Subject: Reception robot for primary schools

We equip primary schools and would like you to design a reception robot with two screens. It greets children at the door with a cartoon face, recognises a visitor or a printed code, talks and listens, and shows instructions on a touch screen. It drives through the building and waves its two short arms, which carry nothing. Our mascot has a big round head and small antlers, so please keep both. We expect to sell 100 a year.

It should be child-sized, at most 1.15 m tall, and pass a door with 850 mm clear width with its arms hanging. Two caretakers must be able to lift it, so 45 kg at most. The touch picture should be at least 200 x 360 mm, with its top no higher than 0.75 m.

It works indoors on hard floors and 1:12 ramps, at 0.4 m/s or more, and must stop by itself before a stair edge. One charge must last a school day of 7 hours. Schools already have our 24 V battery chargers (29.4 V, 5 A, GX16 three-pin plug), and these must fit.

Children will pull and lean on it. Allow for 100 N at the tip of an arm and 100 N on the middle of the touch screen, without breakage or tipping. No fingers in gaps and no loose wires. We need an emergency stop with contacts to IEC 60947-5-1, and it must not restart when the button is released.

We aim at 4,500 euros a robot for parts and assembly, and 40,000 euros for all tooling. You have the usual workshop and supplier base of a small robot builder: casting, machining, plastics moulding and forming, sheet metal, printing, welding, finishing, electronics assembly and catalogue parts.

## Design

## What children and corridors ask

I estimate 36 kg, and size the running gear for 40 kg, or 392 N.

- **Ramp:** 392 N x 0.083 = 33 N, plus about 8 N of rolling drag. On two 150 mm wheels that is 41 x 0.075 / 2 = 1.5 N m each.
- **Pulled arm:** the tip lies 329 mm from the shoulder axis and 177 mm from the elbow. 100 N makes 33 N m and 18 N m there.
- **Leaning child:** 100 N at 445 mm height makes 45 N m.
- **School day:** 60 W on average x 7 h = 420 Wh.

## Choices that shape the robot

| Question | Chosen | Alternative | Why it loses |
|---|---|---|---|
| Where to drive | two wheels near the middle, four castors | driven wheels 180 mm further back, castors in front | turning on the spot, the front would sweep about 455 mm from the axle; now the hanging arms set the sweep, at about 370 mm |
| Wheel suspension | upright slide | trailing arm | braking would load or unload the tyre through the arm |
| What carries the loads | steel frame inside a loose skin | load-bearing skin | a polyamide skin swells with moisture and would move belts and bearings |
| Large skins | rotational moulding | injection moulding | two moulds of this size don't suit the tooling budget at 100 a year |
| Shoulder drive | servo beside a hollow shaft, with belt | servo in line | it would block the way for the elbow's leads |

## Keeping grip on six wheels

Six rigid wheels would leave the driven pair hanging over a hollow. So each gearmotor and wheel slides upright on a size 15 profile rail. It can drop 9 mm; the foot of a 1:12 ramp asks 7.5 mm.

Each spring gives about 0.54 N/mm x 50 mm = 27 N. Two springs and the drive's own 32 N put 86 N on each tyre. At a friction of 0.4 both tyres grip with 69 N, against the 41 N needed. Upward, the drive rests against a rubber buffer that gives 1 mm at most, so the tyres act as firm feet against a push from the side.

A 3,000 rpm motor with a 50:1 gearhead turns the wheel at 60 rpm: 0.47 m/s. It gives 4 N m steadily against 1.5. The motor's 0.05 N m brake holds 2.5 N m at each wheel, or 67 N in all, twice the ramp's pull.

Going down a ramp, 69 - 33 = 36 N is left to stop 40 kg. With 25 ms of delay that takes 0.47² / (2 x 0.9) + 0.012 = 0.135 m. Five cliff sensors therefore look 160 mm ahead of the wheels.

## Arms that give way

An arm of about 1.65 kg with its centre 150 mm out needs 1.65 x 9.81 x 0.15 = 2.4 N m. The shoulder servo gives 3 N m. Its belt pulley is clamped between two friction linings by 660 N: 2 x 0.25 x 660 N x 15.1 mm = 5 N m, where it slips. An encoder on the shaft itself keeps the true angle.

After a slip, a 6 mm pin at 23 mm radius stops the arm 5 degrees beyond its travel. At 33 N m it bears 1.43 kN on 6 x 4 mm of aluminium, or 60 MPa, under a quarter of its yield. Two 20 x 32 x 7 bearings, 32 mm apart, take a sideways pull at 33 / 0.032 = 1.03 kN each, against a static rating of about 2.3 kN.

The elbow folds inward, as for a hug. The forearm needs about 0.3 N m and the servo gives 1. Its clutch slips at 2 N m, below the servo's 3 N m stall. Two bearings carry the forearm, so the servo only turns it. A 5 mm aluminium plate is the upper arm's bone; its 54 mm neck sees about 29 N m / 225 mm³ = 128 MPa, against a yield of 276.

## A skin that lifts off

Four 20 mm square posts join a 3 mm base plate to a bent shoulder beam. The shoulder drives end inside the skin, so they are built and tried on the open frame before the skin goes over them. Collars cover the shoulder holes against fingers. Gaps of 1.5 to 3 mm leave the skin room round the collars and chest frame. But dry PA6 grows about 0.7% in room air, 573 mm x 0.007 = 4 mm up to the shoulders, so the skin must be conditioned before routing, and its later movement worked out.

The skin is moulded as body and head, 4 mm thick, joined by flanges at the neck. Two thin hatches open the back. The chest screen hangs on the frame, so a push on it bypasses the skin.

## How the pieces are made

| Pieces | Material | Process and what it asks |
|---|---|---|
| Body, head | PA6 | rotational moulding; even wall, openings routed afterwards |
| Hatches, chest frame | ABS | thermoformed; open shapes, trimmed edges |
| Visor, scanner window | acrylic | thermoformed and routed |
| Arm covers, collars, antlers | resin | printed and painted; no tools for sculpted shapes |
| Tabs, speaker boxes, fan duct | ABS | filament printed from a flat face |
| Base, frame, brackets | steel S235 | laser cut, bent, sawn; frame welded |
| Drive towers, motor plates, deck | aluminium 5052-H32 | laser cut and bent; inside radius equals thickness |
| Shoulder housings, elbow hubs, caps, pulleys | aluminium 6061-T6 | turned, then milled |
| Shoulder shafts, clutch stems | stainless steel 303 | turned and milled; bearing seats on the shafts ground |
| Clutch linings | phenolic laminate | laser cut |
| Tapes, gasket, battery pad | foam | laser cut |

Gearmotors, wheels, castors, rails, servos, screens, battery, computer and sensors are bought.

## Power, senses and wires

The 24 V, 20 Ah pack stores 480 Wh. Each of the stop button's two contacts drops one of two relays in series, which feed wheels and arms; a separate reset button must then be pressed.

Three lidars scan all round, 30 mm above the floor. A depth camera sees higher obstacles ahead, and three sonars listen behind.

Elbow leads run through the hollow shoulder shaft in a nylon liner of 11 mm bore, which passes their 10 mm plug. Most other long leads are tied to the deck's lips, the posts or the face screen's carrier. The fan's lead has a loop, so the back hatch comes away before it is unplugged.

## Building and mending

1. Fit sensors, castors and bench-built drives to the base plate.
2. Add battery, welded frame, deck, boards and shoulder drives.
3. Lower the finished skin, then fit collars and arms.
4. Fit face, chest screen and hatches.

A worn wheel slides 20 mm off its shaft and drops through its bay, with the skin on.

## Check against the brief

| Target | Verdict |
|---|---|
| Face, codes, speech, mascot | screen, camera, microphones, speakers, round head and antlers are drawn; software to be written and tried |
| Height 1.15 m | met: 1.04 m |
| 850 mm door | met: about 740 mm over hanging arms |
| 45 kg | met on the 36 kg estimate; to be weighed |
| Touch picture, top height | met: 230 x 410 mm, top at about 0.65 m |
| 0.4 m/s, 1:12 ramp | met: 0.47 m/s, 4 N m against 1.5 |
| Stop at stairs | 0.135 m needed, 0.16 m seen; to be tested |
| 7 hours | 480 / 60 = 8 h with a new pack, less as it ages: missed once it has lost over an eighth, so a larger pack must be chosen; to be tested |
| Charger | GX16 three-pin socket for 7 A against 5 A, 24 V pack of 7 x 4.2 V = 29.4 V; the plug's pin order must be asked of the buyer |
| 100 N at the arm's tip | tipping: met with the arm hanging and pulled sideways, 100 N x 0.31 m = 31 N m against 64, or back to its stop, 34 N m against 62; missed with it pulled forward, as the clutch slips and the tip swings up to about 0.55 m, 100 N x 0.55 m = 55 N m, and missed with it fully raised, 100 N x 0.73 m = 73 N m against 353 N x 0.13 m = 46 N m forward and 353 N x 0.182 m = 64 N m sideways; strength: bearings, stop pin and arm plate hold on paper, screwed joints and printed covers to be tested |
| 100 N on the touch screen | no tipping on the level: 45 N m against 353 N x 0.177 m = 62 N m; facing up a ramp less is left, and the height of the centre of mass has to be worked out for it; strength to be tested |
| Fingers, wires | collars and inside leads, to be tested with a probe; missed under the skirt, where 45 mm lets a finger reach the tyres: they need guards |
| Emergency stop | two contacts, separate reset, to be tested; the parts list must still call for direct-opening contacts to IEC 60947-5-1 |
| Cost, tooling | not costed: parts, assembly and tools must still be priced; rotational moulding, forming, printing and bent sheet serve it |

Weak spots, all open; the model still lacks the anti-tip feet and the bumper that the first and last call for:

- A hard push at the face can tip the robot. Sideways it takes 353 x 0.182 / 0.894 = 72 N, and forward only about 50 N. A pull on a raised arm can tip it too, and so can a forward pull on a hanging one. Before release anti-tip feet must be added all round and tried: wide enough for 100 N at the face or at the tip of an arm in any position, clear of a ramp's foot and of the cliff sensors' beams, and slim where they cross the lidars' view. Their reach has still to be worked out: the face alone asks 100 N x 0.894 m / 353 N = 0.253 m from the centre of mass, against 0.13 m in front now, and more because feet that clear a ramp let the robot lean before they land.
- The 50 mm castors climb a square lip of only about 5 mm, less on a waxed floor. Higher sills need a bevel; the buyer has yet to be asked how high the schools' sills are.
- No bumper feels a touch; the robot relies on its accelerometer and encoders. Before release a soft contact bumper that stops the wheels must be added round the skirt, standing out past the belly, and tried. How far it gives, and how hard it then presses, has still to be worked out: after a touch the robot runs on for 0.47² / (2 x 69 / 40) + 0.012 = 0.076 m on the level, and for 0.135 m down a ramp.

design.py (build123d, millimetres) builds the pieces and their assembly, and ends with product, the parts list, where each made piece names the folder of its shop programs. Its other words: bodies: what moves as one, the first standing still; joins: how the copies of a body hold; joints: a tree, each at 0 in the pose drawn; stops: copies that meet at the end of a range; couples: gears, screws, belts and cables; rolls: how it runs on the floor; springs: their two ends; cables: drawn only; order: each copy with the way it comes from, and how far; show: about six seconds of the product at work; along: threaded on before the wire is fixed; bends: pressed aside as the other moves; yearly: how many are made in a year; spec: the ratings, loads, sizes and flows of such a product; drives: what moves each axis; tools: tool points with their payload; tolerances: datums, sizes and fits that matter, by piece. Part 1 of 4:

FILE: design.py
"""Reception robot for schools: two displays, two flipper arms, a sprung differential drive."""
import math
from contextlib import contextmanager
from functools import cache

from build123d import *


# ---- Body and head, one skin. Control rows: z at the front, rise toward the sides, half width, front y, widest y, back y, fullness in front and behind
BODY = (
    (45, 0, 230, -252, 15, 232, 3.0, 2.8),
    (52, 0, 243, -276, 12, 247, 3.1, 2.8),
    (103, 13, 275, -294, 11, 260, 3.0, 2.7),
    (141, 44, 292, -300, 12, 264, 2.8, 2.6),
    (169, 64, 295, -291, 13, 265, 2.8, 2.5),
    (175, 79, 293, -257, 13, 265, 3.1, 2.5),
    (181, 91, 291, -229, 14, 265, 3.4, 2.5),
    (222, 80, 285, -219, 15, 264, 3.7, 2.5),
    (297, 50, 270, -205, 16, 261, 3.8, 2.5),
    (388, 20, 244, -187, 18, 254, 4.0, 2.5),
    (481, 0, 211, -176, 19, 241, 4.1, 2.5),
    (565, 0, 181, -166, 22, 222, 4.2, 2.6),
    (633, 0, 168, -149, 25, 207, 4.3, 2.7),
    (678, 0, 165, -122, 29, 203, 3.8, 2.7),
    (708, 0, 177, -124, 36, 207, 2.7, 2.6),
    (732, 0, 198, -186, 33, 224, 2.1, 2.4),
    (774, 0, 224, -229, 15, 243, 2.4, 2.2),
    (831, 0, 238, -232, -6, 245, 3.0, 2.2),
    (890, 0, 239, -211, -21, 224, 3.3, 2.1),
    (945, 0, 218, -200, -45, 178, 3.3, 2.0),
    (992, 0, 179, -186, -63, 110, 3.1, 2.0),
    (1026, 0, 119, -162, -74, 32, 2.8, 2.0),
    (1042, 0, 48, -108, -66, -19, 2.0, 2.0),
    (1043, 0, 8, -70, -62, -54, 2.0, 2.0),
)
SHELL_WALL = 4
SKIRT_Z = BODY[0][0]
FLOOR_OPENING = [(25, -246), (25, -221), (60, -221), (80, -229), (115, -229), (148, -221), (170, -199), (206, -138), (210, -112), (224, -97), (224, 38), (199, 64), (199, 154),
                 (184, 177), (139, 207), (88, 226), (61, 217), (45, 186)]  # left half
SHELL_SCREWS = [(s * x, y) for s in (1, -1) for x, y in ((45, -233), (211, 95), (34, 204))]
RIVET_NUT_D = 7  # M5
NECK_SEAM = 690  # head and body are moulded apart, and their flanges dowelled, bonded and bolted here; the seam is filled and painted
NECK_OPENING = [(70, -80), (118, -35), (118, 85), (60, 160)]  # left half
NECK_BOLTS = [(s * x, y) for s in (1, -1) for x, y in ((105, -75), (138, 45), (95, 145))]
NECK_DOWELS, NECK_DOWEL = [(s * 138, -5) for s in (1, -1)], (6, 12)
DOWEL_HOLE = {Keep.BOTTOM: 5.9, Keep.TOP: 6.1}  # tight in the body, free in the head
SEAM, CHEST_SEAM, COLLAR_GAP = 1, 2, 1.5  # gaps round hatches, and round what hangs on the steel frame while the skin swells and shrinks
HATCH_WALL = 2.5
HEAD_HATCH = (42, 820, 400, 14)  # lower front corner y and z, height, corner radius
BACK_HATCH = (100, 255, 320, 55)
TAB_SIZE = (50, 24, 14)
TABS = {"head side": ((231, 53, 833), (0, -1, -1)), "head top": ((0, 53, 1016), (0, -1, 0)),  # screw's place, way to the shell's edge
        "back low": ((273, 120, 285), (0, -4, -3)), "back high": ((172, 122, 548), (0, -1, 1))}
SLOT_W = 2.5
CHEEK_SLOTS = (-79, 795, -17, 8, [62] * 5)  # centre y and z, slope, pitch, lengths
SPEAKER_SLOTS = (-37, 240, 4, 7.6, [32, 48, 58, 64, 67, 67, 64, 58, 48, 32])
VENT_Z, VENT_PITCH, VENT_SLOTS = 345, 6, [26, 40, 48, 52, 54, 52, 48, 40, 26]  # in the back hatch
BAY_Z, BAY_W, BAY_H, BAY_Y = 150, 100, 50, 243  # recess for socket and switch
STOP_Z, STOP_BAY_D, STOP_HOLE, STOP_Y, STOP_FLANGE = 640, 68, 68.6, 195, (80, 2.5)  # recess for the stop button
# Barrel sensors stand square in the skin of the back: two look down at the floor behind the castors, three listen for benches and desks
BACK_SENSORS = {"Rear cliff sensor": {"left rear cliff": (155, 226, 72), "right rear cliff": (-155, 226, 72)},
                "Sonar sensor": {"low sonar": (0, 265, 220), "left sonar": (80, 200, 610), "right sonar": (-80, 200, 610)}}
BARREL, BARREL_FLANGE, BARREL_HOLE, BARREL_NUT = (16, 24), (20, 1.5), 16.5, (19, 2.5)  # M16 x 1
SPEAKER_X, SPEAKER_PITCH, SPEAKER_POD, SPEAKER_BOX_H, SPEAKER_BOX_WALL = 268, 53, 84, 44, 2
FAN_Y, FAN_PITCH = 243, 50
MIC_AT, MIC_R, MIC_PORT = (0, -32, 1042), 32, 2.5
MIC_DEPTH, MIC_GASKET_T, MIC_GAP, MIC_BOSS_D = 12, 1.5, 1.1, 8  # the board under the skin; its foam is squeezed by a quarter
PRONGS = [((194, -27, 970), (231, -21, 996)), ((188, 25, 963), (229, 40, 987))]  # root, centre of the tip
PRONG_R, PRONG_TIP_R = 20, 9

# ---- Face and chest. Control rows: height over the display's glass, half width, half height, fullness, bow of the sides
FACE = Location((0, -161, 894), (90 - 16, 0, 0))
VISOR = ((-22, 219, 159, 2.2, 0), (-14, 216, 157, 2.2, 0), (-1, 207, 151, 2.2, 0), (11, 188, 137, 2.5, 0), (17, 166, 118, 3.6, 0), (19, 150, 105, 8, 0.01),
         (18, 143, 98, 12, 0.02), (12, 140, 93, 14, 0.01), (7, 137, 87, 18, 0), (3, 133, 82, 22, 0), (-1, 129, 77, 24, 0))
FACE_RIM = VISOR[0][0] - 0.3  # the flat of the head: the visor stands on its tabs, with its edge clear
BEZEL_WALL, GLUE_LINE = 2.5, 0.1
FACE_PICTURE, FACE_DROP = (256, 144), 5  # 11.6 inch
FACE_CASE = (284, 176, 14)
FACE_OPENING = (300, 200, 60)
WINDOW, WINDOW_V, WINDOW_GAP = (65, 40, 8), -125, 0.05
DEPTH_AT, DEPTH_TILT, DEPTH_EARS = (20, -123), 26, [(4.5, -5), (4.5, 5)]  # a depth camera behind the window looks 10 degrees below level
VISOR_SCREWS = [(178, 32), (160, 88)]  # left half, in line with the head hatch
FACE_BOSS_SCREWS = (152, 25)
CHEST = Location((0, -220, 445), (90 - 11, 0, 0))
CHEST_RIM = -62
CHEST_FRAME = ((CHEST_RIM, 170, 276, 14, 0.1), (-44, 169, 274, 14, 0.1), (-24, 168, 271, 14, 0.1), (-8, 167, 268, 14, 0.1), (3, 165, 264, 14, 0.1), (8, 157, 254, 15, 0.1),
               (12, 148, 243, 17, 0.09), (12, 142.5, 235, 19, 0.08), (7, 140, 232, 20, 0.08), (3, 136, 228, 20, 0.08), (-1, 132, 224, 20, 0.08))
CHEST_PICTURE = (230, 410)  # 18.5 inch
CHEST_GLASS, CHEST_CASE = (286, 472, 3), (254, 434, 28)
PANEL_T, PANEL_ROOM = 2, 1  # the glass in each display
CHEST_OPENING = (276, 490, 30)
BEZEL_LIP, LIP_TOP, LIP_GAP = 1, 3.5, {VISOR: 1.5, CHEST_FRAME: 1.1}
TAPE_W, TAPE_T = 2.5, {VISOR: 2, CHEST_FRAME: 3}  # foam, squeezed by 25 to 30 % between lip and glass
CHEST_SINK, BOSS_SIDE_GAP, GLASS_ROOM = 1, 0.5, 1  # room for that foam, for glue beside each boss, and between boss and glass
FRAME_SIDE_SCREWS, FRAME_END_SCREW = (152, 45), 252

# ---- Arms, about the shoulder's centre: x outward along its axis, z up the arm. Control rows: z, inner x, outer x, half depth, fullness
SHOULDER_AT, SHOULDER_TILT = (235, -45, 618), 17
SHOULDER_RANGE, ELBOW_RANGE = (-20, 110), (0, 70)
ELBOW = (11, -152)
UPPER_ARM = ((-215, -18, 77, 50, 3.6), (-160, -22, 77, 51, 3.3), (-110, -29, 75, 52, 3), (-68, -32, 71, 53, 3), (-36, -28, 69, 53, 3), (-12, -44, 56, 53, 3), (16, -50, 57, 53, 3),
             (40, -42, 40, 52, 3), (53, -24, 20, 46, 2.6), (56, -10, 6, 22, 2), (56.3, -4, 0, 4, 2))  # it runs on as a strap over the ball
FOREARM = ((-85, -21, 72, 49, 3), (-125, -21, 74, 50, 3), (-170, -22, 74, 50, 3), (-215, -22, 70, 47, 3.2), (-260, -17, 62, 42, 2.8), (-297, -9, 50, 32, 2.4),
           (-320, 1, 35, 19, 2), (-328, 10, 23, 7, 2), (-329, 14, 18, 2, 2))
COVER_R = 2
COVER_WALL = 2.5
BALL_X, BALL_R, BALL_HALF, NECK_R, NECK_END = -9, 51, 55, 49.5, -60
BALL_SEAM, DRAIN = (48.5, 0.8), (8, -36, 27)  # seam round the ball: radius, depth; hole under it: diameter, x, degrees to the front
TONGUE_HALF, CHEEK_Y = 32, 34
ARM_STEP = ((-62, -61), (90, -34))
NOTCH = ((-45, -86), (90, -82))
TONGUE_END, SLOT_FLOOR, KNUCKLE_R = -203, -209, 34
ELBOW_STOP = (54, -206)  # ribs; a forearm that is forced outward lands beside them, on the tongue's slope
CHEEK_TOP, CHEEK_R = [(-24, -92), (77, -95)], (28, 54)
BALL_SCREW, ARM_SCREWS = (0, 0), [(45, -70), (50, -178)]  # the last two, from behind
FOREARM_SCREW, TIP_SCREW = (8, -212), (20, -280)  # the second, from behind
COLLAR_R, COLLAR_MOUTH_R, COLLAR_LIP, COLLAR_SLEEVE_R = 75, 53, -48, 56
COLLAR_SCREW_R, COLLAR_HOLE_R = 46, COLLAR_SLEEVE_R + 3
BONE_Y, BONE_T = 20, 5
BONE_BACK = BONE_Y + BONE_T
COVER_SEAM, BOSS_D, WELL_D, BOSS_FLOOR = 0.3, 11, 6.5, 4
HOME_AT, MAGNET = (34, -122), (6, 3)  # a Hall switch sees the forearm come straight, and so finds a slip of its clutch
BEAM_S = -100  # the beam's end plate along the shoulder axis

# ---- Chassis. Wheels and castors show under the skirt
AXLE_Y, WHEEL_X, WHEEL_D, WHEEL_W, RIM_D, SPOKES = -30, 182, 150, 40, 124, 5
AXLE_Z = WHEEL_D / 2
FRONT_CASTOR, REAR_CASTOR, REAR_BRIDGE_TURN = (95, -185), (120, 170), 27  # the rear bridges lie along the skirt's corners
CASTOR_H, CASTOR_PITCH, CASTOR_TRAIL, CASTOR_D = 70, 48, 23, 50
PLATE_T = 3  # all heavy sheet
BASE_TOP = SKIRT_Z - 1  # the rivet nuts' heads lie between
BASE_Z = BASE_TOP - PLATE_T
BASE_OUTLINE = [(30, -248), (110, -241), (150, -223), (173, -205), (210, -140), (222, -100), (222, 105), (200, 156), (183, 176), (88, 224)]  # left half
WHEEL_BAY = [(240, -80), (158, -80), (158, -44), (97, -44), (97, 46), (158, 46), (158, 80), (240, 80)]  # about the axle: a worn wheel slides 20 off its shaft and drops out
CASTOR_HOLE = 92
BRIDGE_W, BRIDGE_WALL, BRIDGE_END, BRIDGE_CORNER, BRIDGE_SCREWS = 64, 45, 70, 18, [(61, 8), (61, -22)]  # outward from a castor
CLIFF_PITCH, CLIFF_HOLE, CLIFF_BEAM = 30, 18, 72  # the beam's degrees from plumb
# Cliff sensors, place and heading: their spots meet an edge 160 before a wheel does, at any angle. From 0.47 m/s, with 25 ms of delay and a
# friction of only 0.4, the robot stops in 75 on the level and in 135 down a 1:12 ramp
CLIFFS = {"front": (0, -235, -90), "left": (183, -142, -68), "right": (-183, -142, -112)}
# Lidars, place and turn: they hang under the base plate in three gaps between the wheels, and together scan all round, 30 above the floor
LIDARS = {"front": (0, -178, 0), "left": (170, 82, 45), "right": (-170, 82, -45)}
LIDAR_D, LIDAR_H, LIDAR_DROP, LIDAR_PITCH = 38, 33, 16, 56
# Each drive slides upright on a rail, so that neither driving nor braking changes its tyre's load. It drops into hollows (the foot of a 1:12 ramp
# asks 7.5), but rises only into a rubber buffer: against a push from the side the tyres are the robot's feet
DRIVE_X, DRIVE_T, DROOP, BUMP = 150, 4, 9, 1
GEARHEAD, GEARHEAD_L, GEAR_OFFSET, GEAR_PCD, GEAR_PILOT = 80, 50, 15, 94, 30
MOTOR_R, MOTOR_L, BRAKE_R, BRAKE_END = 35, 107, 26, 147  # from the gearhead's face
HUB_FROM, HUB_END, AXLE_END, AXLE_D = 12, 45, 31, 12  # along the gearmotor's shaft
WHEEL_WASHER = (15, 5.3, 2)  # DIN 7349
GUIDE_RAIL, GUIDE_PITCH, GUIDE_SINK = (15, 80, 15), 60, (7.5, 5.3)  # profile rail, size 15
CARRIAGE, CARRIAGE_PITCH, CARRIAGE_THREAD, GUIDE_H = (34, 61.4, 23.7), 26, 5, 28
ARCH_V, CARRIAGE_V, GUIDE_V, ANVIL_V, ROOF_V = 60, 91, 97, 146, 162  # heights over the axle
TOWER_W, TOWER_D, TOWER_FOOT, TOWER_FOOT_W, TOWER_PITCH = 120, 39, 24, 30, (150, 16)
MOTOR_PLATE_W, ANVIL_W, SEAT_W = 84, 26, 20
BUFFER, BUFFER_STUD, JAM_NUT = (25, 10), (6, 18), (10, 3)
SPRING_BOLT, SPRING_BOLT_HOLE, SPRING_PITCH = (8, 50), 9, 64
SEAT_WASHER = (18, 6.4, 1.6)  # ISO 7093
SPRING_D, SPRING_WIRE, SPRING_COILS, SPRING_FREE = 13, 1.1, 16, 87  # 27.5 N: each tyre bears 86 N and the castors 220
SPRING_FITTED = SPRING_BOLT[1] - DRIVE_T - DROOP
SPRING_V = ROOF_V - SPRING_FITTED
SEAT_V = SPRING_V - SEAT_WASHER[2]
BATTERY, BATTERY_Y, TRAY_T, TRAY_H, TRAY_PITCH, PAD_T, ROD_PITCH, ROD_L = (140, 80, 190), 56, 1.5, 20, 90, 6, 96, 220

# ---- Frame
POST, POST_WALL, POST_X, POST_YS = 20, 1.5, 90, (-92, 85)
FOOT_W, FOOT_HOLES = 28, (24, 40)
DECK_Z, DECK_T, DECK_L, DECK_W, DECK_LIP, DECK_PITCH = 300, 2, 390, 150, 15, 90
DECK_Y, RAIL_L = sum(POST_YS) / 2, POST_YS[1] - POST_YS[0] - POST
BEAM_Z, BEAM_T, BEAM_YS, BEAM_DROP, BEAM_LIP = 654, 3, (-108, 101), 60, (200, 18)
BEAM_WINDOW, BEAM_WINDOW_Y, BEAM_HOLE, BEAM_HOLE_X = (150, 96, 15), 28, 46, 53
BRACKET_T, BRACKET_HOLE, BRACKET_HOLE_Z = 2, 64, -78
POST_L = BEAM_Z - BASE_TOP - PLATE_T
GROMMET_Y, GROMMET_HOLE = -55, 40
ADJUSTMENT, CHEST_SLOT_W = 4, 7  # length of the slots that set the belts and the chest display
CARRIER_T, CHEST_WASHER = 2, (12, 4.3, 1.6)  # DIN 7349
FACE_BACK = -FACE_CASE[2] - CARRIER_T
CHEST_SEAT = -CHEST_SINK - CHEST_CASE[2]
CHEST_BACK = CHEST_SEAT - CARRIER_T
FACE_VESA, CHEST_VESA, CAMERA_PITCH = 75, 100, 28  # VESA MIS-D; 38 mm camera board
CHEST_PORT_V, FACE_PORT_X = -120, 80
PLATE_SCREWS, SOCKET_X, RESET_X, SWITCH_X = (114, 40), -22, 6, 33

# ---- Shoulder cartridge, along its axis from the shoulder's centre. It ends inside the skin, so that the shell goes over the finished drive
BEARING_6804, BEARING_6805, BEARING_688 = (20, 23.8, 32, 7), (25, 28.8, 37, 7), (8, 10.6, 16, 5)  # bore, over the inner ring, outside, width
SHAFT_FACE, SHAFT_FLANGE, THREAD_END, SHAFT_END, SHAFT_BORE, SHAFT_FLATS, SPIGOT_D, TAIL_D, ARM_PCD = -68, (58, 8), -164, -181, 12.8, 17, 15, 15.98, 28
OUTER_BEARING, INNER_BEARING, SPACER_D = -88, -120, 23
SPACER_L = OUTER_BEARING - INNER_BEARING - BEARING_6804[3]
HOUSING_FACE, HOUSING_BACK, HOUSING_D, HOUSING_FLANGE, HOUSING_PILOT, HOUSING_TAIL, HOUSING_PCD, HOUSING_LIP = -77, -123, 58, (76, 8), 56, 44, 66, 29
STOP_PIN, STOP_PIN_R, STOP_PIN_HOLE, STOP_SLOT, OVERTRAVEL = (6, 12), 23, 5.98, (6.5, 5), 5
WASHER_D, WASHER_T, LINING_T, DISC_H, DISCS = 40, 2, 1.5, 1.9, 3
SHAFT_NUT = (20, 32, 9.6, (4, 2))  # GUK 20 x 1: thread, outside, height, slots
CLUTCH_S, FLATS_END = -126, -143
BELT_PITCH, BELT_W, BELT_TEETH, PULLEY_TEETH = 5, 9, 60, 32  # HTD 5M
BELT_CENTRES = (BELT_TEETH - PULLEY_TEETH) * BELT_PITCH / 2
PULLEY_D, PULLEY_FLANGE, PULLEY_L, GROOVE, PULLEY_PCD = 49.8, (54, 2), 13, (3.2, 2.2), 27
PULLEY_S = CLUTCH_S - WASHER_T - LINING_T
DISC_S = PULLEY_S - PULLEY_L - LINING_T - WASHER_T
SERVO_STANDOFF, SERVO_POSTS, SERVO_SCREWS = 45, (36, 72), [(x, y) for x in (29, 40) for y in (-12, 12)]
BEAM_BACK = BEAM_S - BEAM_T
CARRIER_S = BEAM_BACK - SERVO_STANDOFF
ENCODER_S, ENCODER_D, ENCODER_L, ENCODER_HUB, ENCODER_ARM, ENCODER_SCREW = THREAD_END - 1, 42, 10, (23, 16, 16), 38, 13
LINER = (12.7, 11, 119)
ARM_PLUG, ARM_SOCKET_AT, ARM_SOCKET, ARM_SOCKET_FLANGE = (10, 32), (34, 33), (12, 10), (14, 4)  # M8 connector, IEC 61076-2-104: its plug passes the liner
BLOCK, BLOCK_PITCH, BLOCK_THREAD, BLOCK_DRILLED = (35, 45, 44), (12, 33), 13, (4.2, 17)  # joins shaft and arm plate
BLOCK_END, BONE_ROOT, ACCESS_D = SHAFT_FACE + BLOCK[2], -48, 9.5

# ---- Elbow, along its axis from the arm's middle to the back. Two bearings carry the forearm; the servo only turns it, through a clutch
IDLER_SEAT, IDLER_FLOAT, IDLER_FOOT = BEARING_688[2] + 0.1, 0.5, (16, 3)
HUB_BEARING_Y, HUB_SEAT, HUB_LIP = BONE_Y + 1, BEARING_6805[2] - 0.01, 34
CAP_D, CAP_T, CAP_LIP_T, CAP_SCREW_R, CAP_SINK = 53, 4, 1.2, 22.5, (6, 2)  # the cap bears on the outer ring, 0.2 clear of the arm plate
CAP_Y, HUB_FACE = HUB_BEARING_Y + BEARING_6805[3] + CAP_LIP_T, CHEEK_Y + 1  # the hub's flange is let into the cheek, and so clears the cap
HUB_FLANGE, HUB_SCREW_R, HUB_RECESS = (40, 5), 16, (21, 5)
ELBOW_STANDOFF, HORN_D, ELBOW_HORN_T, ELBOW_HORN_TOP = 15, 33, 3.5, 11.5
STEM_Y = BONE_Y - ELBOW_STANDOFF + ELBOW_HORN_TOP
STEM_D, STEM_L, STEM_FLATS, ELBOW_LINING_D, ELBOW_DISC_H = 10, 28, 8, 20, 1.1
ELBOW_NUT, STEM_PITCH = (STEM_D, 18, 7.6, (3, 1.5)), 0.75  # GUK 10 x 0.75
HUB_Y, ELBOW_DISC_Y = STEM_Y + WASHER_T + LINING_T, HUB_FACE - HUB_RECESS[1] + LINING_T + WASHER_T
ELBOW_EARS = [(x, y) for x in (-14.75, 34.75) for y in (-5, 5)]  # standard servo; the far pair takes its torque

# ---- Boards: place on the deck, size, and the sockets that cables end in
BOARD_T, BOARD_RISE, BOARD_EDGE = 1.6, 10, 5
BOARDS = {"Power board": ([(-138, 0)], (100, 120)), "Wheel driver": ([(-46, 33), (-46, -33)], (72, 62)), "Motion board": ([(36, 24)], (84, 86)),
          "Amplifier": ([(36, -43)], (60, 40)), "Computer": ([(136, 0)], (100, 120))}
MIC_BOARD_D, MIC_POST_R, MIC_HOLE = 80, 21, 0.5
SOCKETS = {
    "Power board": {"battery": (-27, 51), "charger": (-40, 33), "switch": (-40, 16), "stop": (33, 55), "reset": (21, 55), "left wheel": (41, 39), "right wheel": (41, 27),
                    "servos": (41, 15), "left brake": (43, 4), "right brake": (43, -4), "computer": (-31, -52), "chest": (-19, -52), "face": (-7, -52), "fan": (5, -52),
                    "amplifier": (28, -52), "motion": (45, -22)},
    "Wheel driver": {"supply": (-27, 12), "motor": (0, 25), "hall": (30, 9), "control": (17, -26)},
    "Motion board": {"servo supply": (-24, 36), "left arm": (20, 37), "right arm": (0, 37), "supply": (-37, 17), "left wheel": (-37, -3), "right wheel": (-37, -21),
                     "left encoder": (-22, -37), "right encoder": (-7, -37), "front lidar": (9, -37), "front cliff": (22, -37), "right cliff": (37, -27), "left cliff": (37, -17),
                     "right rear cliff": (37, -7), "left rear cliff": (37, 3), "usb": (37, 14), "left lidar": (37, 25),
                     "right sonar": (27, -27), "left sonar": (27, -17), "low sonar": (27, -7), "right lidar": (27, 3),
                     "right angle": (-20, 22), "right home": (-8, 22), "left angle": (8, 22), "left home": (20, 22)},
    "Amplifier": {"supply": (-22, 0), "line": (20, 0), "left": (-9, 13), "right": (9, 13)},
    "Computer": {"supply": (-35, -48), "chest": (-12, -48), "face": (12, -48), "camera": (33, -48), "usb": (-42, 15), "line": (-42, -10), "touch": (-42, -30), "microphones": (-42, 35),
                 "depth": (42, -34)},
    "Microphone board": {"usb": (0, -11)},
}
TIE_BASE, TIE_H = (10, 10, 3.5), 7
CHARGER_D = 8
CHARGER_LEAD = [(-60, 410, 50), (-200, 300, 4), (-405, 110, 4), (-645, 85, 8), (-715, 20, 10), (-715, -90, 12), (-655, -160, 12), (-525, -70, 16), (-445, 15, 20), (-455, 90, 20),
                (-545, 160, 20), (-700, 130, 25), (-740, 155, 65), (-720, 115, 115), (-680, 40, 125), (-665, -65, 95), (-695, -150, 50), (-740, -150, 22), (-805, -175, 4)]


# ---- Sculpted bodies
@cache
def blend(rows, u):
    """The row at u, from 0 to len(rows) - 1, on the cubic B-spline that the rows control."""
    beyond = lambda a, b: [2 * p - q for p, q in zip(a, b)]
    padded = [beyond(rows[0], rows[1]), *rows, beyond(rows[-1], rows[-2])]
    k = min(max(int(u), 0), len(rows) - 2)
    t = u - k
    weights = ((1 - t) ** 3, 3 * t ** 3 - 6 * t * t + 4, -3 * t ** 3 + 3 * t * t + 3 * t + 1, t ** 3)
    return [sum(w * v for w, v in zip(weights, column)) / 6 for column in zip(*padded[k:k + 4])]


def oval(turn, fullness):
    c, s = math.cos(turn), math.sin(turn)
    r = (abs(c) ** fullness + abs(s) ** fullness) ** (-1 / fullness)
    return r * c, r * s


def body_point(u, turn):
    z, rise, half, front, widest, back, full_front, full_back = blend(BODY, u)
    ahead = math.sin(turn) < 0
    x, y = oval(turn, full_front if ahead else full_back)
    return Vector(half * x, widest + y * (widest - front if ahead else back - widest), z + rise * (x ** 4 if ahead else 1))


def bezel_point(rows, u, turn):
    z, a, b, fullness, bow = blend(rows, u)
    x, y = oval(turn + 0.17 * math.sin(4 * turn), fullness)
    return Vector(a * x * (1 - bow * y * y), b * y * (1 - bow * a / b * x * x), z)


def limb_point(rows, u, turn):
    z, inner, outer, half, fullness = blend(rows, u)
    x, y = oval(turn + 0.3, fullness)
    return Vector((inner + outer) / 2 + x * (outer - inner) / 2, half * y, z)


def normal(point, u, turn, step=0.01):
    return (point(u, turn + step) - point(u, turn - step)).cross(point(u + step, turn) - point(u - step, turn)).normalized()


def loop(point, u, wall, count, level=None, arcs=1):
    """A closed section in so many arcs, wall inside the surface; level lays it flat at that z."""
    turns = [math.pi / 2 + 2 * math.pi * k / count for k in range(count)]
    points = [point(u, t) - normal(point, u, t) * wall for t in turns]
    if level is not None:
        ways = [(point(u + 0.01, t) - point(u, t)).normalized() for t in turns]
        if min(abs(w.Z) for w in ways) > 0.6:
            points = [p + w * ((level - p.Z) / w.Z) for p, w in zip(points, ways)]
        points = [Vector(p.X, p.Y, level) for p in points]
    if arcs == 1:
        return Wire([Edge.make_spline(points, periodic=True, parameters=list(range(count + 1)))])
    at, span = lambda k: points[k % count], count // arcs
    slope = lambda k: ((at(k + 1) - at(k - 1)) * 8 - at(k + 2) + at(k - 2)) / 12
    return Wire([Edge.make_spline([at(k + i) for i in range(span + 1)], [slope(k), slope(k + span)], parameters=list(range(span + 1)), scale=False)
                 for k in range(span // 2, count, span)])


def sculpt(point, last, wall, sections, count, levels, arcs=1):
    """A solid lofted through sections from row 0 to row last, with flat ends at the two levels."""
    flat = {0: levels[0], sections: levels[1]}
    return Solid.make_loft([loop(point, last * k / sections, wall, count, flat.get(k), arcs) for k in range(sections + 1)])


@cache
def body(wall=0):
    """Body and head, wall inside the skin, with the flat that the visor sits on."""
    with BuildPart() as solid:
        add(sculpt(body_point, len(BODY) - 1, wall, 46, 48, (SKIRT_Z + wall, BODY[-1][0] - wall), 12))
        with BuildSketch(Plane(FACE).offset(FACE_RIM - wall)):
            Rectangle(600, 370)
        extrude(amount=150, mode=Mode.SUBTRACT)
    return solid.part


@cache
def on_skin(near, toward=(0, 1, 0)):
    """The plane that touches the skin next to a point: z outward, x toward the given way."""
    near, u, turn, reach = Vector(near), (len(BODY) - 1) / 2, 0, 1
    for _ in range(9):
        tries = [(min(u + i * reach * 1.9, len(BODY) - 1), turn + j * reach * 0.5) for i in range(-6, 7) for j in range(-6, 7)]
        u, turn = min(tries, key=lambda t: (body_point(*t) - near).length)
        reach /= 4
    out, way = normal(body_point, u, turn), Vector(toward)
    return Plane(body_point(u, turn), way - out * way.dot(out), out)


def sided(point, side):
    return (side * point[0], *point[1:])


def bezel_outline(rows, u, grown):
    return Face(loop(lambda z, t: bezel_point(rows, u, t) + Vector(0, 0, z), 0, -grown, 64, 0))


def bezel_mouth(rows, grown=0):
    """The opening over the glass."""
    return bezel_outline(rows, len(rows) - 2, grown - BEZEL_LIP)


@cache
def bezel(rows, wall):
    """A crowned ring's body, from its rim over the crest and down to the lip that lies on the glass."""
    with BuildPart() as solid:
        add(sculpt(lambda u, t: bezel_point(rows, u, t), len(rows) - 1, wall, 4 * (len(rows) - 1), 64, (rows[0][0], rows[-1][0] - 0.7 * wall), 8))
        extrude(Pos(0, 0, LIP_GAP[rows] if wall else LIP_TOP) * bezel_mouth(rows, 8), 14, dir=(0, 0, -1))
    return solid.part


def limb(rows, wall):
    """From a flat end to a round tip."""
    last, way = len(rows) - 1 - (0.8 if wall else 0), math.copysign(1, rows[-1][0] - rows[0][0])
    end = blend(rows, last)[0] - way * wall
    return sculpt(lambda u, t: limb_point(rows, u, way * t), last, wall, 3 * len(rows), 24, (rows[0][0], end))


# ---- Outlines that several pieces share
CLEAR = {2: 2.4, 2.5: 2.9, 3: 3.4, 4: 4.5, 5: 5.5, 6: 6.6}  # ISO 273 clearance holes
CLINCH_HOLE = {3: 4.2, 4: 5.4, 5: 6.4, 6: 8.7}
INSERT_L, BONDED_HOLE = {3: 6, 4: 8}, {3: 4.3, 4: 5.3}
UP, DOWN = (Align.CENTER, Align.CENTER, Align.MIN), (Align.CENTER, Align.CENTER, Align.MAX)
SIDES = {"Left": 1, "Right": -1}


def arm_place(side):
    """The arm's frame. On the right it is the left one's mirror image with x turned round."""
    return Location(sided(SHOULDER_AT, side), (0, -side * SHOULDER_TILT, 0))


def shoulder_place(side):
    """z outward along the shoulder axis, x to the back."""
    return arm_place(side) * Plane((0, 0, 0), (0, 1, 0), (side, 0, 0)).location


def across(y):
    """The XZ plane at y; its normal points to the front."""
    return Plane.XZ.offset(-y)


def square(x, y=None):
    return [(i * x / 2, j * (y or x) / 2) for i in (-1, 1) for j in (-1, 1)]


def ring_of(radius, count, start=0):
    return [(radius * math.cos(a), radius * math.sin(a)) for a in (math.radians(start + 360 * k / count) for k in range(count))]


def shifted(points, x, y):
    return [(x + u, y + v) for u, v in points]


def rounded_polygon(points, radius):
    """radius: one for all corners, or one for each."""
    corners = list(zip(points, radius if isinstance(radius, tuple) else [radius] * len(points)))
    if sum(a[0] * b[1] - a[1] * b[0] for a, b in zip(points, [*points[1:], points[0]])) < 0:
        points = points[::-1]
    with BuildSketch() as outline:
        Polygon(*points, align=None)
        for r in sorted({r for _, r in corners if r}):
            fillet([outline.vertices().sort_by(lambda v: math.dist((v.X, v.Y), p))[0] for p, own in corners if own == r], r)
    return outline.sketch


def both_halves(points):
    return [*points, *[(-x, y) for x, y in points[::-1]]]


def hatch_outline(hatch, inset):
    """A hatch as seen from the side."""
    y, z, height, radius = hatch
    with BuildSketch(Plane.YZ) as outline:
        with Locations((y + inset, z + inset)):
            RectangleRounded(400, height - 2 * inset, radius - inset, align=Align.MIN)
    return outline.sketch


def grille(u, v, slope, pitch, lengths):
    with BuildSketch() as slots:
        for k, length in enumerate(lengths):
            with Locations(Location((u, v), slope) * Pos(0, (k - (len(lengths) - 1) / 2) * pitch)):
                SlotOverall(length, SLOT_W)
    return slots.sketch


def tab_plane(name, side=1):
    return on_skin(*(sided(v, side) for v in TABS[name]))


def tab_planes(hatch):
    return [tab_plane(name, side) for name in TABS if name.startswith(hatch) for side in ((1, -1) if TABS[name][0][0] else (1,))]


def prong_planes(side):
    return [on_skin(sided(root, side)) for root, _ in PRONGS]


def sensor_planes():
    return {name: on_skin(point, (1, 0, 0)) for row in BACK_SENSORS.values() for name, point in row.items()}


def sag(plane, radius):
    """How far the skin falls away, within a radius, from a plane that touches it."""
    return max(-plane.to_local_coords(on_skin(tuple(plane.from_local_coords(p))).origin).Z for p in ring_of(radius, 6))


def mirrored(part, plane=Plane.YZ):
    with BuildPart() as other:
        add(part)
        mirror(about=plane, mode=Mode.REPLACE)
    return other.part


# ---- Shell and hatches
MICS, MIC_POSTS = [(0, 0), *ring_of(MIC_R, 8)], ring_of(MIC_POST_R, 3, 30)
CROWN = on_skin(MIC_AT, (1, 0, 0))


@cache
def moulding(keep, wall=0):
    """The body (Keep.BOTTOM) or the head (Keep.TOP); each has a flange at the neck."""
    with BuildPart() as half:
        add(body(wall))
        split(bisect_by=Plane.XY.offset(NECK_SEAM + (wall if keep == Keep.TOP else -wall)), keep=keep)
        if wall and keep == Keep.BOTTOM:
            chamfer(half.faces().sort_by(Axis.Z)[-1].edges(), 2.5)  # the melt gathers in the acute corner under the flange
    return half.part


def hollow_moulding(keep, hatch, slots):
    with BuildPart() as shell:
        add(moulding(keep))
        add(moulding(keep, SHELL_WALL), mode=Mode.SUBTRACT)
        with BuildSketch(Plane.XY.offset(NECK_SEAM)):
            add(rounded_polygon(both_halves(NECK_OPENING), 25))
            add(holes((CLEAR[5], NECK_BOLTS), (DOWEL_HOLE[keep], NECK_DOWELS)))
        extrude(amount=SHELL_WALL + 1, both=True, mode=Mode.SUBTRACT)
        with BuildSketch(Plane(CHEST).offset(CHEST_RIM - CHEST_SEAM)):
            add(bezel_outline(CHEST_FRAME, 0, CHEST_SEAM))
        extrude(amount=80, mode=Mode.SUBTRACT)
        extrude(hatch_outline(hatch, 0), 350, both=True, mode=Mode.SUBTRACT)
        extrude(Plane.YZ * grille(*slots), 350, both=True, mode=Mode.SUBTRACT)
    return shell.part


def make_body_shell():
    with BuildPart() as shell:
        add(hollow_moulding(Keep.BOTTOM, BACK_HATCH, SPEAKER_SLOTS))
        with BuildSketch(Plane.XY.offset(SKIRT_Z - 1)):
            add(rounded_polygon(both_halves(FLOOR_OPENING), 10))
            with Locations(SHELL_SCREWS):
                Circle(RIVET_NUT_D / 2)
        extrude(amount=SHELL_WALL + 3, mode=Mode.SUBTRACT)
        with BuildSketch(Plane(CHEST).offset(CHEST_RIM)):
            RectangleRounded(*CHEST_OPENING)
        extrude(amount=-25, mode=Mode.SUBTRACT)
        with Locations([shoulder_place(side) * Pos(0, 0, BEAM_S) for side in (1, -1)]):
            Cylinder(COLLAR_HOLE_R, 70, align=UP, mode=Mode.SUBTRACT)
        with BuildSketch(across(300)):
            with Locations((0, BAY_Z)):
                RectangleRounded(BAY_W, BAY_H, 10)
            with Locations((0, STOP_Z)):
                Circle(STOP_HOLE / 2)
        extrude(amount=120, mode=Mode.SUBTRACT)
        with Locations(*sensor_planes().values()):
            Cylinder(BARREL_HOLE / 2, 20, mode=Mode.SUBTRACT)
    return shell.part


def make_head_shell():
    with BuildPart() as shell:
        add(hollow_moulding(Keep.TOP, HEAD_HATCH, CHEEK_SLOTS))
        with BuildSketch(Plane(FACE).offset(FACE_RIM + 1)):
            RectangleRounded(*FACE_OPENING)
            with Locations(both_halves(VISOR_SCREWS)):
                Circle(CLEAR[4] / 2)
        extrude(amount=-SHELL_WALL - 2, mode=Mode.SUBTRACT)
        extrude(CROWN * holes((MIC_PORT, MICS)), MIC_DEPTH, both=True, mode=Mode.SUBTRACT)
        with Locations(prong_planes(1) + prong_planes(-1)):
            Cylinder(CLEAR[4] / 2, 20, mode=Mode.SUBTRACT)
    return shell.part


def hatch_panel(hatch, name):
    with BuildPart() as panel:
        extrude(hatch_outline(hatch, SEAM), 350, both=True)
        add(body(), mode=Mode.INTERSECT)
        add(body(HATCH_WALL), mode=Mode.SUBTRACT)
        with Locations(tab_planes(name)):
            Cylinder(CLEAR[4] / 2, 20, mode=Mode.SUBTRACT)
    return panel.part


def make_head_hatch():
    return hatch_panel(HEAD_HATCH, "head")


def make_back_hatch():
    with BuildPart() as hatch:
        add(hatch_panel(BACK_HATCH, "back"))
        with BuildSketch(Plane.XZ):
            add(grille(0, VENT_Z, 0, VENT_PITCH, VENT_SLOTS))
        extrude(amount=-300, mode=Mode.SUBTRACT)
    return hatch.part


@cache
def hatch_tab(name, side):
    """Bonded behind the shell's edge; its pad carries the hatch flush with the skin."""
    own, (length, width, depth) = tab_plane(name, side).location.inverse(), TAB_SIZE
    with BuildPart() as pad:
        Cylinder(7, depth, align=DOWN)
        add(own * body(HATCH_WALL), mode=Mode.INTERSECT)
    with BuildPart() as tab:
        with BuildSketch():
            with Locations((length / 2 - 10, 0)):
                RectangleRounded(length, width, 4)
        extrude(amount=-depth - SHELL_WALL)
        add(Pos(0, 0, -GLUE_LINE) * own * body(SHELL_WALL), mode=Mode.INTERSECT)
        add(pad.part)
        Hole(2.5)  # M4 heat-set insert
    return tab.part


def make_left_head_tab():
    return hatch_tab("head side", 1)


def make_right_head_tab():
    return hatch_tab("head side", -1)


def make_crown_tab():
    return hatch_tab("head top", 1)


def make_left_low_tab():
    return hatch_tab("back low", 1)


def make_right_low_tab():
    return hatch_tab("back low", -1)


def make_left_high_tab():
    return hatch_tab("back high", 1)


def make_right_high_tab():
    return hatch_tab("back high", -1)


@cache
def make_left_antler():
    with BuildPart() as antler:
        for root, tip in PRONGS:
            way = Vector(tip) - Vector(root)
            axis = Plane(root, z_dir=way)
            with BuildSketch(Plane(root, axis.x_dir, -axis.y_dir)):
                with BuildLine():
                    crest = (PRONG_TIP_R, way.length + 3)
                    flank = ThreePointArc((PRONG_R, -14), (PRONG_R - 3, way.length / 3), crest)
                    end = TangentArc(crest, (0, way.length + PRONG_TIP_R), tangent=flank % 1)
                    Polyline(end @ 1, (0, -14), flank @ 0)
                make_face()
            revolve(axis=Axis(root, way))
        a, b = (plane.offset(-3).origin for plane in prong_planes(1))
        with BuildSketch(Plane(a, z_dir=b - a)):  # saddle between the prongs
            Circle(10)
        extrude(amount=(b - a).length)
        add(body(), mode=Mode.SUBTRACT)
        with Locations(prong_planes(1)):
            Cylinder(BONDED_HOLE[4] / 2, 2 * INSERT_L[4] + 8, mode=Mode.SUBTRACT)  # bonded M4 inserts
    return antler.part


def make_right_antler():
    return mirrored(make_left_antler())


@cache
def make_left_collar():
    lip = COLLAR_LIP
    with BuildPart() as ring:
        with BuildSketch(Plane.XZ):
            with BuildLine():
                nose = ThreePointArc((COLLAR_MOUTH_R, lip - 3), (COLLAR_MOUTH_R + 1, lip - 1), (COLLAR_MOUTH_R + 4, lip))
                flare = Spline(nose @ 1, (COLLAR_R - 6, lip - 7), (COLLAR_R, lip - 40), tangents=[(1, 0), (0, -1)])
                Polyline(flare @ 1, (COLLAR_R - 2, BEAM_S - 15), (COLLAR_MOUTH_R, BEAM_S - 15), nose @ 0)
            make_face()
        revolve(axis=Axis.Z)
        add(Pos(0, 0, COLLAR_GAP) * shoulder_place(1).inverse() * body(), mode=Mode.SUBTRACT)
        with BuildSketch(Plane.XY.offset(BEAM_S)):  # sleeve through the shell to the beam
            Circle(COLLAR_SLEEVE_R)
            Circle(COLLAR_MOUTH_R, mode=Mode.SUBTRACT)
        extrude(amount=lip - 3 - BEAM_S)
        with BuildSketch(Plane.XY.offset(BEAM_S)):
            Circle(COLLAR_SLEEVE_R)
            Circle(COLLAR_SCREW_R - 6.5, mode=Mode.SUBTRACT)
            with Locations(ring_of(COLLAR_SCREW_R, 3, 60)):
                Circle(CLEAR[4] / 2, mode=Mode.SUBTRACT)
        extrude(amount=4)
    return ring.part


def make_right_collar():
    return mirrored(make_left_collar(), Plane.XZ)


# ---- Visor and chest frame
@cache
def bezel_skin(rows):
    with BuildPart() as skin:
        add(bezel(rows, 0))
        add(bezel(rows, BEZEL_WALL), mode=Mode.SUBTRACT)
        extrude(bezel_mouth(rows), 10, both=True, mode=Mode.SUBTRACT)
    return skin.part


def visor_cut(grown, mode):
    with BuildPart() as visor:
        add(bezel_skin(VISOR))
        with BuildSketch():
            with Locations((0, WINDOW_V)):
                RectangleRounded(WINDOW[0] + 2 * grown, WINDOW[1] + 2 * grown, WINDOW[2] + grown)
        extrude(amount=30, both=True, mode=mode)
    return visor.part


def make_visor():
    return visor_cut(0, Mode.SUBTRACT)


def make_scanner_window():
    return visor_cut(-WINDOW_GAP, Mode.INTERSECT)


def make_chest_frame():
    return bezel_skin(CHEST_FRAME)


# ---- Arm covers, drawn for the left arm
def grown_polygon(points, radius, amount):
    with BuildSketch() as outline:
        add(rounded_polygon(points, radius))
        if amount:
            offset(amount=amount)
    return outline.sketch


def ridges(part):
    """The sharp outside edges."""
    def sharp(edge):
        a, *_, b = [face.normal_at(edge @ 0.5) for face in part.faces() if any(map(edge.is_same, face.edges()))] * 2
        return a.get_angle(b) > 10 and not part.solid().is_inside(edge @ 0.5 + (a - b).normalized() * 0.3)
    return part.edges().filter_by(sharp)


@cache
def upper_arm(wall):
    (x, z), far = ELBOW, 110
    side_view = [(-63, 70), (79, 70), (79, z - 14), (68, TONGUE_END), (45, TONGUE_END), (x + 12, z - KNUCKLE_R), (x - 29, z - KNUCKLE_R), (-63, 27)]
    with BuildPart() as arm:
        add(limb(UPPER_ARM, wall))
        with BuildSketch(Plane.XZ):
            add(grown_polygon(side_view, (4, 4, 60, 20, 14, 14, KNUCKLE_R, 4), -wall))
        extrude(amount=far, both=True, mode=Mode.INTERSECT)
        with BuildSketch(across(wall - TONGUE_HALF), across(TONGUE_HALF - wall + far)):  # room for the forearm's cheeks and for the ball
            for line, end in ((NOTCH, -250), (ARM_STEP, 80)):
                add(grown_polygon([*line, (line[1][0], end), (line[0][0], end)], 1, wall))
        extrude(amount=far, mode=Mode.SUBTRACT)
        if not wall:
            fillet(ridges(arm.part), COVER_R)
            with BuildSketch(across(TONGUE_HALF), across(BALL_SEAM[1] - TONGUE_HALF)):
                with Locations((BALL_X, 0)):
                    Circle(BALL_SEAM[0])
            extrude(amount=BALL_SEAM[1], mode=Mode.SUBTRACT)
        r, half = BALL_R - wall, BALL_HALF - wall
        with BuildSketch():  # ball
            with BuildLine():
                Spline([(BALL_X - r * u, half * v) for u, v in (oval(math.radians(a), 2.7) for a in range(-90, 91, 18))], tangents=[(-1, 0), (1, 0)])
                Line((BALL_X, -half), (BALL_X, half))
            make_face()
        revolve(axis=Axis((BALL_X, 0, 0), (0, 1, 0)))
        with BuildSketch(Plane.YZ):  # neck into the collar
            Circle(NECK_R - wall)
        extrude(amount=NECK_END - wall)
    return arm.part


@cache
def forearm(wall):
    (x, z), far = ELBOW, 110
    floor = z - KNUCKLE_R - 4
    with BuildPart() as arm:
        add(limb(FOREARM, wall))
        with BuildSketch(Plane.XZ):
            add(grown_polygon([*CHEEK_TOP, (CHEEK_TOP[-1][0], -360), (CHEEK_TOP[0][0], -360)], (*CHEEK_R, 4, 4), -wall))
        extrude(amount=far, both=True, mode=Mode.INTERSECT)
        with BuildSketch(Plane.XZ):  # slot for the tongue
            add(grown_polygon([(-far, floor), (x + 10, floor), (43, SLOT_FLOOR), (far, SLOT_FLOOR), (far, 0), (-far, 0)], 8, wall))
        extrude(amount=CHEEK_Y + wall, both=True, mode=Mode.SUBTRACT)
        if not wall:
            fillet(ridges(arm.part), COVER_R)
    return arm.part

def half_cover(link, way, bosses, ribs=()):
    """The front (way -1) or rear (1) cover of a link, parted at the arm plate. On its wall stand bosses (place, diameter, y of the end) and ribs (from, to, y of the edge)."""
    with BuildPart() as posts:
        for place, d, y in bosses:
            with BuildSketch(across(y)):
                with Locations(place):
                    Circle(d / 2)
            extrude(amount=-way * 90)
        for start, end, y in ribs:
            with BuildSketch(across(y)):
                SlotCenterPoint((Vector(start) + Vector(end)) / 2, end, COVER_WALL)
            extrude(amount=-way * 90)
        add(link(COVER_WALL / 2), mode=Mode.INTERSECT)
    with BuildPart() as cover:
        add(link(0))
        add(link(COVER_WALL), mode=Mode.SUBTRACT)
        with BuildSketch(across(BONE_Y + way * COVER_SEAM / 2)):
            Rectangle(800, 800)
        extrude(amount=way * 90, mode=Mode.SUBTRACT)
        add(posts.part)
    return cover.part


def bores(holes):
    """Holes along y: (place, diameter, from y, to y)."""
    with BuildPart() as cutters:
        for place, d, start, end in holes:
            with BuildSketch(across(start)):
                with Locations(place):
                    Circle(d / 2)
            extrude(amount=start - end)
    return cutters.part


def screw_well(place, seat, way):
    return [(place, WELL_D, seat, way * 70), (place, CLEAR[3], seat, seat - way * 9)]


def insert_seat(place, mouth, way):
    return [(place, BONDED_HOLE[3], mouth, mouth + way * (INSERT_L[3] + 3))]


HUB_BOLTS = ring_of(HUB_SCREW_R, 4, 45)
HUB_SCREWS = shifted(HUB_BOLTS, *ELBOW)
CAP_BOLTS = ring_of(CAP_SCREW_R, 4, 45)
CAP_SCREWS = shifted(CAP_BOLTS, *ELBOW)
BLOCK_SCREWS = shifted(square(*BLOCK_PITCH), (BONE_ROOT + BLOCK_END) / 2, 0)


@cache
def make_left_upper_front():
    with BuildPart() as cover:
        add(half_cover(upper_arm, -1, [(p, BOSS_D, BONE_Y) for p in (BALL_SCREW, *ARM_SCREWS)] + [(ELBOW, 23, 7 - TONGUE_HALF)],
                       [(*ARM_SCREWS, BONE_Y - 2), (ARM_SCREWS[1], ELBOW_STOP, BONE_Y - 2)]))
        add(bores(screw_well(BALL_SCREW, BONE_Y - BOSS_FLOOR, -1) + [h for p in ARM_SCREWS for h in insert_seat(p, BONE_Y, -1)]), mode=Mode.SUBTRACT)
        add(bores([(ELBOW, IDLER_SEAT, -CHEEK_Y, BEARING_688[3] - TONGUE_HALF), (ELBOW, 13, -CHEEK_Y, 0)]), mode=Mode.SUBTRACT)  # 688 bearing
        with Locations(Location((DRAIN[1], 0, 0), (-DRAIN[2], 0, 0)) * Pos(0, 0, -NECK_R)):
            Cylinder(DRAIN[0] / 2, 3 * COVER_WALL, mode=Mode.SUBTRACT)
    return cover.part


@cache
def make_left_upper_rear():
    with BuildPart() as cover:
        add(half_cover(upper_arm, 1, [(p, BOSS_D, BONE_BACK) for p in (BALL_SCREW, *ARM_SCREWS)]))
        add(bores(insert_seat(BALL_SCREW, BONE_BACK, 1) + [h for p in ARM_SCREWS for h in screw_well(p, BONE_BACK + BOSS_FLOOR, 1)]), mode=Mode.SUBTRACT)
        add(bores([(ELBOW, HUB_FLANGE[0] + 2, 0, CHEEK_Y)] + [(p, ACCESS_D, BONE_BACK, 70) for p in BLOCK_SCREWS]), mode=Mode.SUBTRACT)
    return cover.part


@cache
def make_left_forearm_front():
    seat = -CHEEK_Y - IDLER_FOOT[1]
    with BuildPart() as cover:
        add(half_cover(forearm, -1, [(FOREARM_SCREW, BOSS_D, BONE_Y), (TIP_SCREW, BOSS_D, BONE_Y), (ELBOW, 23, -CHEEK_Y - 2)], [(ELBOW_STOP, TIP_SCREW, BONE_Y - 2)]))
        add(bores(screw_well(FOREARM_SCREW, BONE_Y - BOSS_FLOOR, -1) + insert_seat(TIP_SCREW, BONE_Y, -1)), mode=Mode.SUBTRACT)
        add(bores(screw_well(ELBOW, seat - BOSS_FLOOR, -1) + [(ELBOW, IDLER_FOOT[0] + 0.2, 0, seat)]), mode=Mode.SUBTRACT)  # idler pin
    return cover.part


@cache
def make_left_forearm_rear():
    with BuildPart() as cover:
        add(half_cover(forearm, 1, [(FOREARM_SCREW, BOSS_D, BONE_Y), (TIP_SCREW, BOSS_D, BONE_Y), (ELBOW, HUB_FLANGE[0] + 4, CHEEK_Y + 2), (HOME_AT, BOSS_D, CHEEK_Y + 2)]))
        add(bores(insert_seat(FOREARM_SCREW, BONE_Y, 1) + screw_well(TIP_SCREW, BONE_Y + BOSS_FLOOR, 1)), mode=Mode.SUBTRACT)
        add(bores([(ELBOW, HUB_FLANGE[0] + 0.6, 0, HUB_FACE)] + [h for p in HUB_SCREWS for h in screw_well(p, HUB_FACE + HUB_FLANGE[1], 1)]), mode=Mode.SUBTRACT)
        add(bores([(ELBOW, HUB_RECESS[0], 0, STEM_Y + STEM_L + 1), (HOME_AT, MAGNET[0] + 0.2, 0, CHEEK_Y + MAGNET[1])]), mode=Mode.SUBTRACT)
    return cover.part


def make_right_upper_front():
    return mirrored(make_left_upper_front())


def make_right_upper_rear():
    return mirrored(make_left_upper_rear())


def make_right_forearm_front():
    return mirrored(make_left_forearm_front())


def make_right_forearm_rear():
    return mirrored(make_left_forearm_rear())


# ---- Blocks bonded into the skins
def speaker_plane(side):
    """z points into the body."""
    return Plane((side * SPEAKER_X, *SPEAKER_SLOTS[:2]), (0, -side, 0), (-side, 0, 0))


def rear_plane(y, z):
    return Plane((0, y, z), (1, 0, 0), (0, -1, 0))


def pod(plane, wall, size, opening, inserts, thread):
    """A block from a flat seat out to the skin, with heat-set inserts."""
    with BuildPart() as block:
        with BuildSketch():
            RectangleRounded(*size, 8)
            add(opening, mode=Mode.SUBTRACT)
        extrude(amount=-40)
        add(plane.offset(-GLUE_LINE).location.inverse() * body(wall), mode=Mode.INTERSECT)
        with Locations(inserts):
            Hole((thread + 1) / 2, INSERT_L[thread] + 1)
    return block.part


@cache
def make_left_speaker_pod():
    with BuildPart() as duct:
        add(pod(speaker_plane(1), SHELL_WALL, (SPEAKER_POD, SPEAKER_POD), Face(Wire.make_circle(31)), square(SPEAKER_PITCH), 3))
        with Locations((0, 0, -8)):
            Cone(38, 30, 8, align=DOWN, mode=Mode.SUBTRACT)
        with Locations((0, 0, -16)):
            Cylinder(38, 20, align=DOWN, mode=Mode.SUBTRACT)
    return duct.part


def make_right_speaker_pod():
    return mirrored(make_left_speaker_pod())


def make_speaker_box():
    """It shuts the speaker's back off from the body, and so from the microphones; its posts clamp the speaker."""
    inside = SPEAKER_POD - 2 * SPEAKER_BOX_WALL
    with BuildPart() as box:
        with BuildSketch():
            RectangleRounded(SPEAKER_POD, SPEAKER_POD, 8)
        extrude(amount=SPEAKER_BOX_H)
        with BuildSketch():
            RectangleRounded(inside, inside, 8 - SPEAKER_BOX_WALL)
        extrude(amount=SPEAKER_BOX_H - SPEAKER_BOX_WALL, mode=Mode.SUBTRACT)
        extrude(Plane.XY.offset(2) * holes((8, square(SPEAKER_PITCH))), SPEAKER_BOX_H - 2)
        extrude(holes((CLEAR[3], [(0, 0), *square(SPEAKER_PITCH)])), SPEAKER_BOX_H, mode=Mode.SUBTRACT)  # the first is for the lead
    return box.part


MIC = CROWN.offset(-MIC_DEPTH).location * Rot(180, 0, 0)  # the microphone board's bare side; z points into the head


def make_microphone_duct():
    """Bonded in the crown: it leads each port to its own microphone."""
    with BuildPart() as duct:
        with Locations((0, 0, -MIC_GAP)):
            Cylinder(MIC_R + 6, MIC_DEPTH, align=DOWN)
        add(Pos(0, 0, GLUE_LINE) * MIC.inverse() * body(SHELL_WALL), mode=Mode.INTERSECT)
        extrude(holes((MIC_BOSS_D, MIC_POSTS)), -MIC_GAP)
        extrude(holes((MIC_PORT, MICS), (BONDED_HOLE[3], MIC_POSTS)), -MIC_DEPTH, mode=Mode.SUBTRACT)
    return duct.part


def make_microphone_gasket():
    with BuildPart() as gasket:
        with BuildSketch():
            Circle(MIC_R + 6)
            add(holes((MIC_PORT, MICS), (MIC_BOSS_D + 0.5, MIC_POSTS)), mode=Mode.SUBTRACT)
        extrude(amount=MIC_GASKET_T)
    return gasket.part


def make_socket_bay():
    return pod(rear_plane(BAY_Y, BAY_Z), SHELL_WALL, (BAY_W + 28, BAY_H + 14), RectangleRounded(BAY_W, BAY_H, 10), square(*PLATE_SCREWS), 3)


def make_fan_duct():
    return pod(rear_plane(FAN_Y, VENT_Z), HATCH_WALL, (66, 66), Circle(28.5), square(FAN_PITCH), 4)


def make_stop_bay():
    """A cup whose flange lies on the skin from outside, so that a blow on the button presses it home."""
    skin = rear_plane(STOP_Y - GLUE_LINE, STOP_Z).location.inverse() * body()
    with BuildPart() as cup:
        Cylinder(STOP_FLANGE[0] / 2, 30, align=DOWN)
        add(skin, mode=Mode.SUBTRACT)
        with Locations((0, 0, 3)):
            Cylinder(STOP_BAY_D / 2, 30, align=DOWN)
        add(Pos(0, 0, -STOP_FLANGE[1]) * skin, mode=Mode.INTERSECT)
        Cylinder(STOP_BAY_D / 2 - 3, 30, align=DOWN, mode=Mode.SUBTRACT)
        Hole(22.3 / 2)  # IEC 60947-5-1 panel hole
    return cup.part


def bezel_block(rows, glue_line, z, height, outline, inserts):
    """A block from a flat seat at z up to the inside of a bezel, less a glue line."""
    with BuildPart() as block:
        extrude(Plane.XY.offset(z) * outline, height)
        add(Pos(0, 0, -glue_line) * bezel(rows, BEZEL_WALL), mode=Mode.INTERSECT)
        with Locations([(x, y, z) for x, y in inserts]):
            Cylinder(2.5, INSERT_L[4] + 2, align=UP, mode=Mode.SUBTRACT)
    return block.part


FACE_BOSS_HOLES = [(FACE_BOSS_SCREWS[0], s * FACE_BOSS_SCREWS[1]) for s in (-1, 1)]
SIDE_BOSS_HOLES = [(FRAME_SIDE_SCREWS[0], s * FRAME_SIDE_SCREWS[1]) for s in (-1, 1)]
END_BOSS_HOLES = [(0, FRAME_END_SCREW)]
FRAME_SCREWS = [(s * x, s * y) for s in (1, -1) for x, y in SIDE_BOSS_HOLES + END_BOSS_HOLES]


@cache
def make_left_visor_tab():
    low, high = map(Vector, VISOR_SCREWS)
    return bezel_block(VISOR, GLUE_LINE, FACE_RIM, 50, SlotCenterPoint((low + high) / 2, high, 16), VISOR_SCREWS)


def make_right_visor_tab():
    return mirrored(make_left_visor_tab())


def make_face_boss():
    x, v = FACE_BOSS_SCREWS
    return bezel_block(VISOR, 2 * GLUE_LINE, -FACE_CASE[2], 50, Pos(x, 0) * Rectangle(16, 2 * v + 20), FACE_BOSS_HOLES)


def frame_boss(way, glass, width, inserts):
    """It stands in the crest of the chest frame and clear of its side. Crest and lip are one face of the sheet, so the wall's thickness doesn't change the foam's squeeze."""
    with BuildSketch() as outline:
        with PolarLocations(glass / 2 + GLASS_ROOM, 1, way):
            Rectangle(36, width, align=(Align.MIN, Align.CENTER))
    with BuildPart() as boss:
        add(bezel_block(CHEST_FRAME, 0, CHEST_SEAT, 50, outline.sketch, inserts))
        add(Pos(ring_of(-BOSS_SIDE_GAP, 1, way)[0]) * bezel(CHEST_FRAME, BEZEL_WALL), mode=Mode.INTERSECT)
    return boss.part


def make_frame_side_boss():
    return frame_boss(0, CHEST_GLASS[0], 106, SIDE_BOSS_HOLES)


def make_frame_end_boss():
    return frame_boss(90, CHEST_GLASS[1], 40, END_BOSS_HOLES)


def tape(rows):
    with BuildPart() as ring:
        with BuildSketch():
            add(bezel_mouth(rows, TAPE_W))
            add(bezel_mouth(rows), mode=Mode.SUBTRACT)
        extrude(amount=TAPE_T[rows])
    return ring.part


def make_visor_tape():
    return tape(VISOR)


def make_chest_tape():
    return tape(CHEST_FRAME)


# ---- Sheet metal and tube
def bent_section(points, t):
    """The section of a strip of thickness t along a centre line, bent at an inside radius of t."""
    line = [Vector(p) for p in points]
    ways = [(b - a).normalized() for a, b in zip(line, line[1:])]
    sides = {1: [], -1: []}
    for p, before, after in zip(line, ways[:1] + ways, ways + ways[-1:]):
        mitre, turn = Vector(0, 0, 1).cross(before + after) / (1 + before.dot(after)), before.cross(after).Z
        for side, corners in sides.items():
            q = p + mitre * (side * t / 2)
            corners.append(((q.X, q.Y), 0 if abs(turn) < 1e-6 else t if turn * side > 0 else 2 * t))
    corners, radii = zip(*sides[1], *sides[-1][::-1])
    return rounded_polygon(list(corners), radii)


def channel(width, height, t):
    """A U that stands on y = 0, by its outside sizes."""
    x = (width - t) / 2
    return bent_section([(-x, height), (-x, t / 2), (x, t / 2), (x, height)], t)


def holes(*sets):
    """Circles: (diameter, places), ..."""
    with BuildSketch() as circles:
        for d, places in sets:
            with Locations(places):
                Circle(d / 2)
    return circles.sketch


def foot_place(side, y):
    """The front feet point inward, the rear ones outward."""
    return Location((side * POST_X, y, BASE_TOP), (0, 0, 0 if side * y > 0 else 180))


def drive_place(side):
    """z outward along the axle from the gearhead's face, y up."""
    return Plane((side * DRIVE_X, AXLE_Y, AXLE_Z), (0, side, 0), (side, 0, 0)).location


def in_plan(places, points):
    return [tuple((place * Pos(*point)).position)[:2] for place in places for point in points]


def bridge_bolts(x):
    return both_halves(shifted(BRIDGE_SCREWS, x, 0))


def castor_bolts(x):
    return [p for u in sorted({x, -x}) for p in shifted(square(CASTOR_PITCH), u, 0)]


BRIDGES = {"Castor bridge": (FRONT_CASTOR[0], [Location((0, FRONT_CASTOR[1]), 180)]),  # its castors' x, its places; y points outward
           "Rear castor bridge": (0, [Location(sided(REAR_CASTOR, s), -s * REAR_BRIDGE_TURN) for s in (1, -1)])}
CASTOR_SEATS = [place * Pos(u, 0, CASTOR_H) for x, places in BRIDGES.values() for place in places for u in sorted({x, -x})]
